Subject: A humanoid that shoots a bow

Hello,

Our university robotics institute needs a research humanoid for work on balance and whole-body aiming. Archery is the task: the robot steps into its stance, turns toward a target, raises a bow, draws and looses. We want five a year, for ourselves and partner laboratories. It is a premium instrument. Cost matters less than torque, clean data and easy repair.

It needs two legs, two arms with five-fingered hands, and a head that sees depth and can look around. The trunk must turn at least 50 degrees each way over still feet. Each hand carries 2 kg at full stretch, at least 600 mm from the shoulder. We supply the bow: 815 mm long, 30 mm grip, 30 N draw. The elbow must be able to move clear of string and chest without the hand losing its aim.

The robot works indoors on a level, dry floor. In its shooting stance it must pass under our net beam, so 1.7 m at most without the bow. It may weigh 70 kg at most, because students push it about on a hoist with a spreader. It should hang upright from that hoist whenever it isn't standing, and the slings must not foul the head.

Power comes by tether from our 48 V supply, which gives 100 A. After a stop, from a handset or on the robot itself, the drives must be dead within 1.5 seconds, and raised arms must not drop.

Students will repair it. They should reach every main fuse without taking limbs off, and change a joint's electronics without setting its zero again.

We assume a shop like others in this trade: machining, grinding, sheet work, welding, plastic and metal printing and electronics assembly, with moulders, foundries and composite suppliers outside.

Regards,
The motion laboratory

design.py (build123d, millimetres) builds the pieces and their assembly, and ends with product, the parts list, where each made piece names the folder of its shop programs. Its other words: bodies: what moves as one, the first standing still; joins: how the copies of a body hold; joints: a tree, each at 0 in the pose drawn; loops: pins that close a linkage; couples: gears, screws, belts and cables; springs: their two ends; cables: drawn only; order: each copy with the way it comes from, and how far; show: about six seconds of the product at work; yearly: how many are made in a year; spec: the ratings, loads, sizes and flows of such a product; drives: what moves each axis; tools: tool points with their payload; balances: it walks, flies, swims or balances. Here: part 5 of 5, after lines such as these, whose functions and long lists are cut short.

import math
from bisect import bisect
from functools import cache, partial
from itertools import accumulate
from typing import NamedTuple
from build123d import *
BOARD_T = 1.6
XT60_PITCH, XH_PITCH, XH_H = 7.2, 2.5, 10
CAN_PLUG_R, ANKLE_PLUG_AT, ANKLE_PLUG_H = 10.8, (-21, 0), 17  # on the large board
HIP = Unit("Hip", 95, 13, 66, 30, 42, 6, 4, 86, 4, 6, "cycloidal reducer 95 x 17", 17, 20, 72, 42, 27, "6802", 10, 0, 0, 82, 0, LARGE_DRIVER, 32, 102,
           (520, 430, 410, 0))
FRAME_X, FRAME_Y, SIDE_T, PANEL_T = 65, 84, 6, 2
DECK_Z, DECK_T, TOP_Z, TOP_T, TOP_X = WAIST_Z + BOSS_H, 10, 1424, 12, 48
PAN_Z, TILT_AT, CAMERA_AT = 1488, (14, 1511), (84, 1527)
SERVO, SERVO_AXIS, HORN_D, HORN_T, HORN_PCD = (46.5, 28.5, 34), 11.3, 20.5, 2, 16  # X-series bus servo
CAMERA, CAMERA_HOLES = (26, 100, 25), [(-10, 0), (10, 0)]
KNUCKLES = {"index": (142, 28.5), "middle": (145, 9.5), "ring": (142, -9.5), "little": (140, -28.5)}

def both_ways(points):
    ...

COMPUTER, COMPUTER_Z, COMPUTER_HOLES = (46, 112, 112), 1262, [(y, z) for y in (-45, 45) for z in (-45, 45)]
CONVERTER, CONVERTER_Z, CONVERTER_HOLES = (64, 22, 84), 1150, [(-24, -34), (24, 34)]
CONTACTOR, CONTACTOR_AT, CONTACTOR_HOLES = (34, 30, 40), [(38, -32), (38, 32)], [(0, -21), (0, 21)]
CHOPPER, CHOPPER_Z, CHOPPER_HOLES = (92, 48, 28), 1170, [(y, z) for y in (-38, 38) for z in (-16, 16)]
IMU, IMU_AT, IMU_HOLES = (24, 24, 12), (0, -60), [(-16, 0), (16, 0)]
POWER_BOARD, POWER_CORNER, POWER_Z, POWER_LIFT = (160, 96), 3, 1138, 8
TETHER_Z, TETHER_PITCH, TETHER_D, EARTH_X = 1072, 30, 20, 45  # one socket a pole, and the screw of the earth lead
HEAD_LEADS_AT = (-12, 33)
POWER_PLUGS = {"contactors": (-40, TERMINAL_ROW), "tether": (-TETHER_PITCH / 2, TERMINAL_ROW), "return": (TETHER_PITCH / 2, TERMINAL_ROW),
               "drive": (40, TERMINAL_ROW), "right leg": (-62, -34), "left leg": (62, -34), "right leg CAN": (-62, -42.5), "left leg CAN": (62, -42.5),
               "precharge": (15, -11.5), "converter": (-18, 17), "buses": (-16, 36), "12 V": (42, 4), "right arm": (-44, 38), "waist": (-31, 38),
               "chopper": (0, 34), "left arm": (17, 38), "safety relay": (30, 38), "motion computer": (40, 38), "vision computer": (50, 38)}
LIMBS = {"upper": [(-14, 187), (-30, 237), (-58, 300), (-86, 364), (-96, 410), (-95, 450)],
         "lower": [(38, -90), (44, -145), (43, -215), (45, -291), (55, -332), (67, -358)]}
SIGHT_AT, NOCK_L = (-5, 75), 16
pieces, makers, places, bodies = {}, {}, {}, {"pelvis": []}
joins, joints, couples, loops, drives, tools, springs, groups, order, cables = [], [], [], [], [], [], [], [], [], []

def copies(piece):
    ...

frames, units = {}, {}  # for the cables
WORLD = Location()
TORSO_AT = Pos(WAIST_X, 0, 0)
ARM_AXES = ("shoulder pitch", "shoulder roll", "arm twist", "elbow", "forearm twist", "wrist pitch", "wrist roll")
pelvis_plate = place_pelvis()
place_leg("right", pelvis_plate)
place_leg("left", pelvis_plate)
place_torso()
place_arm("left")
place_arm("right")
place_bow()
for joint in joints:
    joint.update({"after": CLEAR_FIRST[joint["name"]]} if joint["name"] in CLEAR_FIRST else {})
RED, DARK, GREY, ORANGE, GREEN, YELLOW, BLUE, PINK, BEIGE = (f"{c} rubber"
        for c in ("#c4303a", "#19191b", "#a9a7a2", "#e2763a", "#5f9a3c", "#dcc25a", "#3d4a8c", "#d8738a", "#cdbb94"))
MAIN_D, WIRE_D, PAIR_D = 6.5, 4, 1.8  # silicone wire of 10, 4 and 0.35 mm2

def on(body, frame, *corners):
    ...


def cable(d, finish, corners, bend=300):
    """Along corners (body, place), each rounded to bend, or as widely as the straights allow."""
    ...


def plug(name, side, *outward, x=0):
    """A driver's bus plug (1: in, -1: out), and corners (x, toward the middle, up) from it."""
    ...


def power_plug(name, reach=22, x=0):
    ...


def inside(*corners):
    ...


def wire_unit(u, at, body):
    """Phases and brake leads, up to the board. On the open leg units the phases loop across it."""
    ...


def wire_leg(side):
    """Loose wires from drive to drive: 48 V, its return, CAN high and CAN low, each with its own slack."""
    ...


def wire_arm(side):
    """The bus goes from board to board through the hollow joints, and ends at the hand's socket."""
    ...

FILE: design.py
def wire_torso():
    (x, right), (_, left), pole = *CONTACTOR_AT, XT60_PITCH / 2
    lid, conv, shelf, low = DECK_Z + DECK_T + CONTACTOR[2], FRAME_Y - CONVERTER[1], COMPUTER_Z + COMPUTER[1] / 2, COMPUTER_Z - COMPUTER[1] / 2
    relay_top, chopper = CONVERTER_Z + CONVERTER[2] / 2, CHOPPER_Z - CHOPPER[1] / 2
    for side, terminal, colour in ((1, "tether", RED), (-1, "return", DARK)):
        y = side * pole
        cable(MAIN_D, colour, on("torso", frames["tether"], *[(side * TETHER_PITCH / 2, 0, z) for z in (-16, -44)]) + power_plug(terminal, 22)[::-1])
        cable(WIRE_D, colour, power_plug("chopper", 30, y) + inside((16, y, chopper - 16), (54, y, chopper - 16), (54, y, chopper)))
    cable(MAIN_D, RED, power_plug("contactors", 30) + inside((x - 8, right, lid + 22), (x - 8, right, lid)))
    cable(MAIN_D, RED, inside((x + 8, right, lid), (x + 8, right, lid + 22), (x + 8, left, lid + 22), (x + 8, left, lid)))
    cable(MAIN_D, RED, inside((x - 8, left, lid), (x - 8, left, lid + 22)) + power_plug("drive", 30)[::-1])
    cable(2.5, RED, inside((x + 8, left + 5, lid), (x + 8, left + 5, lid + 32)) + power_plug("precharge", 24, 4)[::-1])
    cable(3, RED, power_plug("converter", 24) + inside((-12, conv - 20, 1160), (-12, conv, 1160)))
    cable(4, ORANGE, inside((4, conv, 1140), (4, conv - 26, 1140)) + power_plug("12 V", 20)[::-1])
    for name, way in (("motion computer", -1), ("vision computer", 1)):
        y, z = POWER_PLUGS[name]
        cable(3, ORANGE, power_plug(name)[:1] + inside((24 * way, y, POWER_Z + z), (24 * way, y, low)))
    # The safety relay: its supply, the precharge, each contactor's coil and mirror contact, the motion computer, the stop button.
    cable(3, ORANGE, power_plug("safety relay", 62) + inside((14, -conv, 1182)))
    cable(3, RED, power_plug("precharge", 42, -2) + inside((-10, -conv, 1140)))
    for y, z in ((right, 1114), (left, 1126)):
        cable(3, YELLOW, inside((8, -conv, z), (8, y * 0.9, z), (6, y * 0.9, 1080), (x - CONTACTOR[0] / 2, y * 0.9, 1080)))
    cable(3, GREY, inside((-26, -conv - 10, relay_top), (-34, -conv - 10, low + 24), (-34, -COMPUTER[1] / 2, low + 24)))
    cable(3, YELLOW, inside((-16, -conv - 14, relay_top), (-16, -conv - 14, 1300), (-56, -44, 1400), (-56, -44, 1438))
          + on("torso", frames["button"], (0, 0, -16)))
    cable(4, GREY, power_plug("buses", 24) + inside((-26, -16, low)))
    cable(4, BLUE, inside((-40, -30, shelf), (-40, -30, shelf + 20), (40, -30, shelf + 20), (40, -30, shelf)))
    cable(2, GREY, inside((IMU_AT[0], IMU_AT[1], DECK_Z + DECK_T + IMU[2]), (0, -54, 1076), (18, -50, 1095), (0, -44, 1185), (-30, -40, 1190), (-32, -40, low)))
    cable(3, DARK, power_plug("waist", 44) + inside((0, 0, 1100), (0, 0, DECK_Z)) + on("pelvis", units["waist"][1], (0, 0, HIP.board_z + 38))
          + plug("waist", 1, (0, -2, 12))[::-1])
    stub = HIP.board_z + BOARD_T + XH_H
    cable(1, RED, on("pelvis", units["waist"][1], *[(x, -CAN_PLUG_R, stub + z) for x, z in both_ways([(XH_PITCH / 2, 0), (6, 12)])]))  # its terminator
    hx, hy = HEAD_LEADS_AT
    for k in (-1.4, 0, 1.4):  # the servos' ground, 12 V and data
        cable(1.3, DARK, inside((40, 20 + k, shelf), (40, 20 + k, 1345), (hx - 2, hy + k, 1372), (hx - 2, hy + k, 1464 + k), (hx - 2, SERVO[1] / 2, 1464 + k)))
        cable(1.3, DARK, inside((hx + 2, SERVO[1] / 2, 1472 + k), (hx + 2, 48, 1474 + k), (-54, 44, 1488 + k)) + on("neck", TORSO_AT, (-64, 0, TILT_AT[1] + k),
                (TILT_AT[0] + SERVO_AXIS - SERVO[0], 0, TILT_AT[1] + k)))
    cable(3, DARK, inside((48, 38, shelf), (48, 38, 1348), (hx - 2, hy + 5, 1376), (hx - 2, hy + 5, 1402), (hx + 2, hy + 1, 1416), (hx + 2, hy + 1, 1478))
          + on("neck", TORSO_AT, (-62, 54, 1512)) + on("head", TORSO_AT, (0, 42, 1542), (CAMERA_AT[0] - CAMERA[0] / 2, 40, CAMERA_AT[1])))
    leads = ((MAIN_D, RED, TETHER_PITCH / 2, 30), (MAIN_D, DARK, -TETHER_PITCH / 2, 30), (2.5, PINK, EARTH_X, 3))
    for k, (d, colour, aside, out) in enumerate(leads):  # the tether; its third lead earths the frame
        y = -aside / 2
        cable(d, colour, on("torso", frames["tether"], (aside, 0, out), (aside, 0, 62)) + on("pelvis", WORLD, (-205, y - 40, 900),
                (-255 - 6 * k, y - 60, 755 - 14 * k), (-345, y - 60, 706 + 12 * k), (-460, y - 60, 745 - 22 * k)))


def string_bow():
    (x0, z0), (x1, z1) = LIMBS["upper"][-1], LIMBS["lower"][-1]
    cable(1, "#6f6a62 rubber", on("left hand", frames["bow"], (x0 - 6, 0, z0 + NOCK_L / 2), (-98, 0, 330), (-57, 0, 60), (-62, 0, -190),
                                  (x1 - 5, 0, z1 - NOCK_L / 2)))


for unit in units.values():
    wire_unit(*unit)
for limb_side in ("right", "left"):
    wire_leg(limb_side)
    wire_arm(limb_side)
wire_torso()
string_bow()


if __name__ == "__main__":
    assembly = Compound(children=[
        *copies("Pelvis plate"),  # Pelvis plate
        *copies("Stop pin"),  # Stop pin
        *copies("Waist saddle"),  # Waist saddle
        *copies("Hip output bearing outer ring"),  # Hip output bearing outer ring
        *copies("Hip output bearing inner ring"),  # Hip output bearing inner ring
        *copies("Hip reducer ring"),  # Hip reducer ring
        *copies("Hip reducer output"),  # Hip reducer output
        *copies("Hip reducer input"),  # Hip reducer input
        *copies("Hip reducer seal"),  # Hip reducer seal
        *copies("Wave spring 24"),  # Wave spring 24
        *copies("Set screw M3x3"),  # Set screw M3x3
        *copies("Rotor nut M13"),  # Rotor nut M13
        *copies("Hip front plate"),  # Hip front plate
        *copies("Hip housing"),  # Hip housing
        *copies("Hip stator"),  # Hip stator
        *copies("Hip magnet ring"),  # Hip magnet ring
        *copies("Hip rotor shaft"),  # Hip rotor shaft
        *copies("Hip cable tube"),  # Hip cable tube
        *copies("Encoder head 15"),  # Encoder head 15
        *copies("Rotor encoder ring 15"),  # Rotor encoder ring 15
        *copies("Output encoder ring 15"),  # Output encoder ring 15
        *copies("Large driver board"),  # Large driver board
        *copies("Hip cap"),  # Hip cap
        *copies("Bearing 6700 outer ring"),  # Bearing 6700 outer ring
        *copies("Bearing 6700 inner ring"),  # Bearing 6700 inner ring
        *copies("Bearing 6802 outer ring"),  # Bearing 6802 outer ring
        *copies("Bearing 6802 inner ring"),  # Bearing 6802 inner ring
        *copies("Hip roll reducer ring"),  # Hip roll reducer ring
        *copies("Hip roll reducer output"),  # Hip roll reducer output
        *copies("Hip roll reducer input"),  # Hip roll reducer input
        *copies("Hip roll reducer seal"),  # Hip roll reducer seal
        *copies("Roll yoke"),  # Roll yoke
        *copies("Yaw yoke"),  # Yaw yoke
        *copies("Hip link"),  # Hip link
        *copies("Leg output bearing outer ring"),  # Leg output bearing outer ring
        *copies("Leg output bearing inner ring"),  # Leg output bearing inner ring
        *copies("Leg reducer ring"),  # Leg reducer ring
        *copies("Leg reducer output"),  # Leg reducer output
        *copies("Leg reducer input"),  # Leg reducer input
        *copies("Leg reducer seal"),  # Leg reducer seal
        *copies("Wave spring 32"),  # Wave spring 32
        *copies("Leg front plate"),  # Leg front plate
        *copies("Leg housing"),  # Leg housing
        *copies("Leg stator"),  # Leg stator
        *copies("Leg magnet ring"),  # Leg magnet ring
        *copies("Leg rotor shaft"),  # Leg rotor shaft
        *copies("Leg cable tube"),  # Leg cable tube
        *copies("Encoder head 20"),  # Encoder head 20
        *copies("Rotor encoder ring 20"),  # Rotor encoder ring 20
        *copies("Output encoder ring 20"),  # Output encoder ring 20
        *copies("Bearing 6804 outer ring"),  # Bearing 6804 outer ring
        *copies("Bearing 6804 inner ring"),  # Bearing 6804 inner ring
        *copies("Leg knee reducer ring"),  # Leg knee reducer ring
        *copies("Leg knee reducer output"),  # Leg knee reducer output
        *copies("Leg knee reducer input"),  # Leg knee reducer input
        *copies("Leg knee reducer seal"),  # Leg knee reducer seal
        *copies("Right knee crank"),  # Right knee crank
        *copies("Thigh fork"),  # Thigh fork
        *copies("Thigh tube"),  # Thigh tube
        *copies("Cross pin 4.5x50"),  # Cross pin 4.5x50
        *copies("Shackle collar"),  # Shackle collar
        *copies("Right shank head"),  # Right shank head
        *copies("Thigh pivot pin"),  # Thigh pivot pin
        *copies("Bearing GE15 outer ring"),  # Bearing GE15 outer ring
        *copies("Bearing GE15 inner ring"),  # Bearing GE15 inner ring
        *copies("Large washer M6"),  # Large washer M6
        *copies("Thigh tube clamp"),  # Thigh tube clamp
        *copies("Thigh spring"),  # Thigh spring
        *copies("Thigh spring pad"),  # Thigh spring pad
        *copies("Spring tip pad"),  # Spring tip pad
        *copies("Spring shoe"),  # Spring shoe
        *copies("Shackle"),  # Shackle
        *copies("Shackle bush"),  # Shackle bush
        *copies("Shoulder screw"),  # Shoulder screw
        *copies("Shank fork"),  # Shank fork
        *copies("Shank tube"),  # Shank tube
        *copies("Cross pin 4.5x35"),  # Cross pin 4.5x35
        *copies("Foot"),  # Foot
        *copies("Sole"),  # Sole
        *copies("Shank pivot pin"),  # Shank pivot pin
        *copies("Bearing GE12 outer ring"),  # Bearing GE12 outer ring
        *copies("Bearing GE12 inner ring"),  # Bearing GE12 inner ring
        *copies("Large washer M5"),  # Large washer M5
        *copies("Heel spring"),  # Heel spring
        *copies("Heel spring pad"),  # Heel spring pad
        *copies("Right heel bracket"),  # Right heel bracket
        *copies("Heel dowel"),  # Heel dowel
        *copies("Upper shank tube clamp"),  # Upper shank tube clamp
        *copies("Shank tube clamp"),  # Shank tube clamp
        *copies("Ankle output bearing outer ring"),  # Ankle output bearing outer ring
        *copies("Ankle output bearing inner ring"),  # Ankle output bearing inner ring
        *copies("Ankle reducer ring"),  # Ankle reducer ring
        *copies("Ankle reducer output"),  # Ankle reducer output
        *copies("Ankle reducer input"),  # Ankle reducer input
        *copies("Ankle reducer seal"),  # Ankle reducer seal
        *copies("Wave spring 21"),  # Wave spring 21
        *copies("Rotor nut M11"),  # Rotor nut M11
        *copies("Ankle front plate"),  # Ankle front plate
        *copies("Ankle housing"),  # Ankle housing
        *copies("Ankle stator"),  # Ankle stator
        *copies("Ankle magnet ring"),  # Ankle magnet ring
        *copies("Ankle rotor shaft"),  # Ankle rotor shaft
        *copies("Ankle cable tube"),  # Ankle cable tube
        *copies("Encoder head 12"),  # Encoder head 12
        *copies("Rotor encoder ring 12"),  # Rotor encoder ring 12
        *copies("Output encoder ring 12"),  # Output encoder ring 12
        *copies("Small driver board"),  # Small driver board
        *copies("Bearing MR128 outer ring"),  # Bearing MR128 outer ring
        *copies("Bearing MR128 inner ring"),  # Bearing MR128 inner ring
        *copies("Bearing 6801 outer ring"),  # Bearing 6801 outer ring
        *copies("Bearing 6801 inner ring"),  # Bearing 6801 inner ring
        *copies("Ankle crank"),  # Ankle crank
        *copies("Foot spacer"),  # Foot spacer
        *copies("Ankle rod"),  # Ankle rod
        *copies("Rod end M6"),  # Rod end M6
        *copies("Rod end ball M6"),  # Rod end ball M6
        *copies("Lock nut M6"),  # Lock nut M6
        *copies("Knee rod"),  # Knee rod
        *copies("Rod end M8"),  # Rod end M8
        *copies("Rod end ball M8"),  # Rod end ball M8
        *copies("Cable clamp"),  # Cable clamp
        *copies("Left knee crank"),  # Left knee crank
        *copies("Left shank head"),  # Left shank head
        *copies("Left heel bracket"),  # Left heel bracket
        *copies("Waist deck"),  # Waist deck
        *copies("Cable bush 13"),  # Cable bush 13
        *copies("Contactor"),  # Contactor
        *copies("Inertial sensor"),  # Inertial sensor
        *copies("Side plate"),  # Side plate
        *copies("Shoulder output bearing outer ring"),  # Shoulder output bearing outer ring
        *copies("Shoulder output bearing inner ring"),  # Shoulder output bearing inner ring
        *copies("Shoulder reducer ring"),  # Shoulder reducer ring
        *copies("Shoulder reducer output"),  # Shoulder reducer output
        *copies("Shoulder reducer input"),  # Shoulder reducer input
        *copies("Shoulder reducer seal"),  # Shoulder reducer seal
        *copies("Shoulder front plate"),  # Shoulder front plate
        *copies("Shoulder housing"),  # Shoulder housing
        *copies("Shoulder stator"),  # Shoulder stator
        *copies("Shoulder magnet ring"),  # Shoulder magnet ring
        *copies("Shoulder rotor shaft"),  # Shoulder rotor shaft
        *copies("Shoulder cable tube"),  # Shoulder cable tube
        *copies("Shoulder brake"),  # Shoulder brake
        *copies("Shoulder brake hub"),  # Shoulder brake hub
        *copies("Shoulder brake disc"),  # Shoulder brake disc
        *copies("Safety relay"),  # Safety relay
        *copies("Cable gland"),  # Cable gland
        *copies("Panel nut M16x1.5"),  # Panel nut M16x1.5
        *copies("Lifting bar"),  # Lifting bar
        *copies("Converter 12 V"),  # Converter 12 V
        *copies("Servo"),  # Servo
        *copies("Servo horn"),  # Servo horn
        *copies("Neck post"),  # Neck post
        *copies("Camera"),  # Camera
        *copies("Camera glass"),  # Camera glass
        *copies("Camera arm"),  # Camera arm
        *copies("Insert M3x6"),  # Insert M3x6
        *copies("Pan bracket"),  # Pan bracket
        *copies("Top plate"),  # Top plate
        *copies("Lifting eye"),  # Lifting eye
        *copies("Front panel"),  # Front panel
        *copies("Vision computer"),  # Vision computer
        *copies("Brake chopper"),  # Brake chopper
        *copies("Back panel"),  # Back panel
        *copies("Motion computer"),  # Motion computer
        *copies("Clinch nut M3"),  # Clinch nut M3
        *copies("Chest shell"),  # Chest shell
        *copies("Belly plate"),  # Belly plate
        *copies("Window"),  # Window
        *copies("Fuse door"),  # Fuse door
        *copies("Standoff M3x10"),  # Standoff M3x10
        *copies("Power board"),  # Power board
        *copies("Tether socket"),  # Tether socket
        *copies("Panel nut M20x1"),  # Panel nut M20x1
        *copies("Tether return socket"),  # Tether return socket
        *copies("Back shell"),  # Back shell
        *copies("Stop button"),  # Stop button
        *copies("Panel nut M16x1"),  # Panel nut M16x1
        *copies("Shoulder neck"),  # Shoulder neck
        *copies("Cable bush 10"),  # Cable bush 10
        *copies("Shoulder neck cover A"),  # Shoulder neck cover A
        *copies("Shoulder neck cover B"),  # Shoulder neck cover B
        *copies("Barrel band 80"),  # Barrel band 80
        *copies("Sleeve band 80"),  # Sleeve band 80
        *copies("Elbow output bearing outer ring"),  # Elbow output bearing outer ring
        *copies("Elbow output bearing inner ring"),  # Elbow output bearing inner ring
        *copies("Elbow reducer ring"),  # Elbow reducer ring
        *copies("Elbow reducer output"),  # Elbow reducer output
        *copies("Elbow reducer input"),  # Elbow reducer input
        *copies("Elbow reducer seal"),  # Elbow reducer seal
        *copies("Elbow front plate"),  # Elbow front plate
        *copies("Elbow housing"),  # Elbow housing
        *copies("Elbow stator"),  # Elbow stator
        *copies("Elbow magnet ring"),  # Elbow magnet ring
        *copies("Elbow rotor shaft"),  # Elbow rotor shaft
        *copies("Elbow cable tube"),  # Elbow cable tube
        *copies("Elbow brake"),  # Elbow brake
        *copies("Elbow brake hub"),  # Elbow brake hub
        *copies("Elbow brake disc"),  # Elbow brake disc
        *copies("Shoulder link"),  # Shoulder link
        *copies("Shoulder link cover A"),  # Shoulder link cover A
        *copies("Shoulder link cover B"),  # Shoulder link cover B
        *copies("Sleeve band 71"),  # Sleeve band 71
        *copies("Shoulder barrel cap"),  # Shoulder barrel cap
        *copies("Elbow neck"),  # Elbow neck
        *copies("Elbow neck cover A"),  # Elbow neck cover A
        *copies("Elbow neck cover B"),  # Elbow neck cover B
        *copies("Barrel band 73"),  # Barrel band 73
        *copies("Wrist output bearing outer ring"),  # Wrist output bearing outer ring
        *copies("Wrist output bearing inner ring"),  # Wrist output bearing inner ring
        *copies("Wrist reducer ring"),  # Wrist reducer ring
        *copies("Wrist reducer output"),  # Wrist reducer output
        *copies("Wrist reducer input"),  # Wrist reducer input
        *copies("Wrist reducer seal"),  # Wrist reducer seal
        *copies("Wave spring 19"),  # Wave spring 19
        *copies("Rotor nut M9"),  # Rotor nut M9
        *copies("Wrist front plate"),  # Wrist front plate
        *copies("Wrist housing"),  # Wrist housing
        *copies("Wrist stator"),  # Wrist stator
        *copies("Wrist magnet ring"),  # Wrist magnet ring
        *copies("Wrist rotor shaft"),  # Wrist rotor shaft
        *copies("Wrist cable tube"),  # Wrist cable tube
        *copies("Encoder head 10"),  # Encoder head 10
        *copies("Rotor encoder ring 10"),  # Rotor encoder ring 10
        *copies("Output encoder ring 10"),  # Output encoder ring 10
        *copies("Wrist brake"),  # Wrist brake
        *copies("Wrist brake hub"),  # Wrist brake hub
        *copies("Wrist brake disc"),  # Wrist brake disc
        *copies("Bearing MR117 outer ring"),  # Bearing MR117 outer ring
        *copies("Bearing MR117 inner ring"),  # Bearing MR117 inner ring
        *copies("Bearing 6800 outer ring"),  # Bearing 6800 outer ring
        *copies("Bearing 6800 inner ring"),  # Bearing 6800 inner ring
        *copies("Case dowel"),  # Case dowel
        *copies("Elbow link"),  # Elbow link
        *copies("Elbow link cover A"),  # Elbow link cover A
        *copies("Elbow link cover B"),  # Elbow link cover B
        *copies("Sleeve band 60"),  # Sleeve band 60
        *copies("Elbow barrel cap"),  # Elbow barrel cap
        *copies("Wrist neck"),  # Wrist neck
        *copies("Wrist neck cover A"),  # Wrist neck cover A
        *copies("Wrist neck cover B"),  # Wrist neck cover B
        *copies("Barrel band 62"),  # Barrel band 62
        *copies("Wrist adapter"),  # Wrist adapter
        *copies("Tool socket"),  # Tool socket
        *copies("Wrist link"),  # Wrist link
        *copies("Wrist link cover A"),  # Wrist link cover A
        *copies("Wrist link cover B"),  # Wrist link cover B
        *copies("Wrist barrel cap"),  # Wrist barrel cap
        *copies("Left palm"),  # Left palm
        *copies("Left palm pad"),  # Left palm pad
        *copies("Finger root"),  # Finger root
        *copies("Finger end"),  # Finger end
        *copies("Fingertip"),  # Fingertip
        *copies("Thumb base"),  # Thumb base
        *copies("Thumb root"),  # Thumb root
        *copies("Thumb end"),  # Thumb end
        *copies("Thumb tip"),  # Thumb tip
        *copies("Right palm"),  # Right palm
        *copies("Right palm pad"),  # Right palm pad
        *copies("Bow riser"),  # Bow riser
        *copies("Upper bow limb"),  # Upper bow limb
        *copies("Lower bow limb"),  # Lower bow limb
        *copies("Bow sight"),  # Bow sight
        *copies("Bow nock"),  # Bow nock
        *copies("Button screw M2.5x10"),  # Button screw M2.5x10
        *copies("Button screw M2.5x12"),  # Button screw M2.5x12
        *copies("Button screw M2.5x8"),  # Button screw M2.5x8
        *copies("Button screw M3x10"),  # Button screw M3x10
        *copies("Button screw M3x12"),  # Button screw M3x12
        *copies("Button screw M3x16"),  # Button screw M3x16
        *copies("Button screw M3x8"),  # Button screw M3x8
        *copies("Button screw M4x12"),  # Button screw M4x12
        *copies("Button screw M5x10"),  # Button screw M5x10
        *copies("Button screw M5x16"),  # Button screw M5x16
        *copies("Button screw M5x30"),  # Button screw M5x30
        *copies("Button screw M5x35"),  # Button screw M5x35
        *copies("Button screw M6x12"),  # Button screw M6x12
        *copies("Button screw M6x18"),  # Button screw M6x18
        *copies("Button screw M6x35"),  # Button screw M6x35
        *copies("Screw M2.5x10"),  # Screw M2.5x10
        *copies("Screw M2.5x18"),  # Screw M2.5x18
        *copies("Screw M2.5x20"),  # Screw M2.5x20
        *copies("Screw M2.5x22"),  # Screw M2.5x22
        *copies("Screw M2x10"),  # Screw M2x10
        *copies("Screw M2x6"),  # Screw M2x6
        *copies("Screw M2x8"),  # Screw M2x8
        *copies("Screw M3x10"),  # Screw M3x10
        *copies("Screw M3x18"),  # Screw M3x18
        *copies("Screw M3x20"),  # Screw M3x20
        *copies("Screw M3x25"),  # Screw M3x25
        *copies("Screw M3x30"),  # Screw M3x30
        *copies("Screw M3x40"),  # Screw M3x40
        *copies("Screw M3x50"),  # Screw M3x50
        *copies("Screw M3x6"),  # Screw M3x6
        *copies("Screw M3x8"),  # Screw M3x8
        *copies("Screw M4x10"),  # Screw M4x10
        *copies("Screw M4x12"),  # Screw M4x12
        *copies("Screw M4x16"),  # Screw M4x16
        *copies("Screw M4x20"),  # Screw M4x20
        *copies("Screw M4x22"),  # Screw M4x22
        *copies("Screw M4x35"),  # Screw M4x35
        *copies("Screw M4x40"),  # Screw M4x40
        *copies("Screw M4x50"),  # Screw M4x50
        *copies("Screw M5x22"),  # Screw M5x22
        *copies("Screw M5x25"),  # Screw M5x25
        *copies("Screw M6x25"),  # Screw M6x25
        *copies("Screw M6x30"),  # Screw M6x30
        *copies("Screw M6x35"),  # Screw M6x35
        *copies("Screw M6x40"),  # Screw M6x40
        *copies("Screw M6x55"),  # Screw M6x55
        *copies("Screw M8x25"),  # Screw M8x25
    ])


def arm(side, *angles):
    return {f"{side} {axis}": angle for axis, angle in zip(ARM_AXES, angles or [0] * 7)}


def leg(side, lift):
    return {f"{side} {axis}": lift * angle
            for axis, angle in (("hip roll", 6), ("hip yaw", 10 if side == "left" else -10), ("hip pitch", 14), ("knee", 14), ("ankle", -10))}


def hook(angle):
    return {f"right {finger}": angle for finger in KNUCKLES} | {"right thumb swing": 0.6 * angle, "right thumb": 0.3 * angle}


def look(waist, pan, tilt):
    return {"waist": waist, "head pan": pan, "head tilt": tilt}


BOW_DOWN = arm("left", 25, -10, -10, 18, 12, -15, -12) | arm("right", -31, -33, -14, 9, -29, -9, 30)
AT_STRING = arm("left") | arm("right", 1, 15, 0, -42, -5, -26, 8)  # the fingers reach 20 round the string, braced 120 behind the grip

product = {
    "name": "Archery humanoid",
    "yearly": 5,
    "pieces": pieces,
    "bodies": bodies,
    "joins": joins,
    "joints": joints,
    "loops": loops,
    "couples": couples,
    "springs": springs,
    "drives": drives,
    "tools": tools,
    "balances": True,
    # Rails, all from the tether (48 V; its supply gives 100 A, its sockets bear 120) through an 80 A fuse on the power board; 37 A running, 70 in a step:
    #   48 V drive rail, behind two contactors in series on bolted terminals. The first closes; from behind it a 3 A fuse, two 22 ohm PTC thermistors and
    #     a contact of the safety relay precharge the rail; the second closes at 43 V, and if that isn't reached in 0.5 s, all opens again.
    #     Each leg 12 A, 45 for a step (fuse 50 A), on XT60 plugs; the ankle 2 A, 6 at its peak, from a 5 A fuse on the knee's board;
    #     each arm with its hand 4 A (5 A), on contacts of 6.5 A, to which the controller holds the sum of its axes; the waist 2.5 A (5 A).
    #     The brake chopper on the front panel takes 45 A (50 A) to burn up to 2.4 kW that the motors feed back above 54 V. The motion computer reads
    #     the rail behind the chopper's fuse, and stops the robot if that opens. At 58 V each driver shorts its phases and feeds back no more; at 59 V
    #     the board cuts the arms off, with their sockets (60 V) and hands (64 V). A diode clamps what spikes are left; the drivers bear 100 V.
    #   12 V 12 A, converter on the left side plate, always on (5 A), behind a diode and a capacitor that bridge 10 ms while another fuse clears:
    #     vision computer and head (5 A), motion computer (3 A), safety relay and coils (2 A).
    #   On the power board, plugs that are alike have the same voltage on the same pins.
    #   12 V and 3.3 V, on each driver board: gate drivers; controller, its oscillator, CAN transceiver, shunt amplifier and encoder head.
    # Motors, each by three phase leads: waist, hips and knees on large driver boards (40 A peak), ankles and the 14 arm joints on small ones (12 A peak).
    # Brakes (arms): the brake output of the joint's own board, by the blue pair. Encoders: each head's header enters the socket under its board.
    # Buses: five CAN branches from the motion computer through the power board, then from board to board beside the 48 V pair; the hands end the arms' branches.
    #   A lead through a cable tube is threaded with its crimped contacts on the bench, gets its second housing there, and is tested and fitted with its unit.
    # Head: pan and tilt servos on one serial lead, the camera on USB, both from the vision computer. Inertial sensor: RS-422 to the motion computer.
    # Stop: the radio handset, either channel of the button, or the motion computer trips the safety relay. The drives have a second to stop and crouch,
    #   then both contactors open and the arms' brakes fall in. They close again only on the handset's reset, and only if both mirror contacts had closed.
    #   Computers and head stay on. The legs have no brakes: a hoist, which is no part of the robot, holds it by the two lifting eyes.
    "cables": cables,
    "order": groups + order,
    "show": [{"move": BOW_DOWN | look(-20, 35, -20) | leg("left", 1), "seconds": 1.3},  # steps into its stance
             {"move": look(10, -20, 0) | leg("left", 0) | leg("right", 1), "seconds": 0.9},
             {"move": arm("left") | arm("right") | look(0, 0, 0) | leg("right", 0), "seconds": 1.1},  # raises the bow
             {"move": AT_STRING, "seconds": 0.8},
             {"move": hook(55), "seconds": 0.4},
             {"move": arm("right") | look(-8, 8, 4), "seconds": 1.2},  # draws
             {"move": hook(0), "seconds": 0.25},  # looses
             {"move": look(0, 0, 0), "seconds": 0.5}],
    "spec": {"grams": 53000, "volts": 48},
}
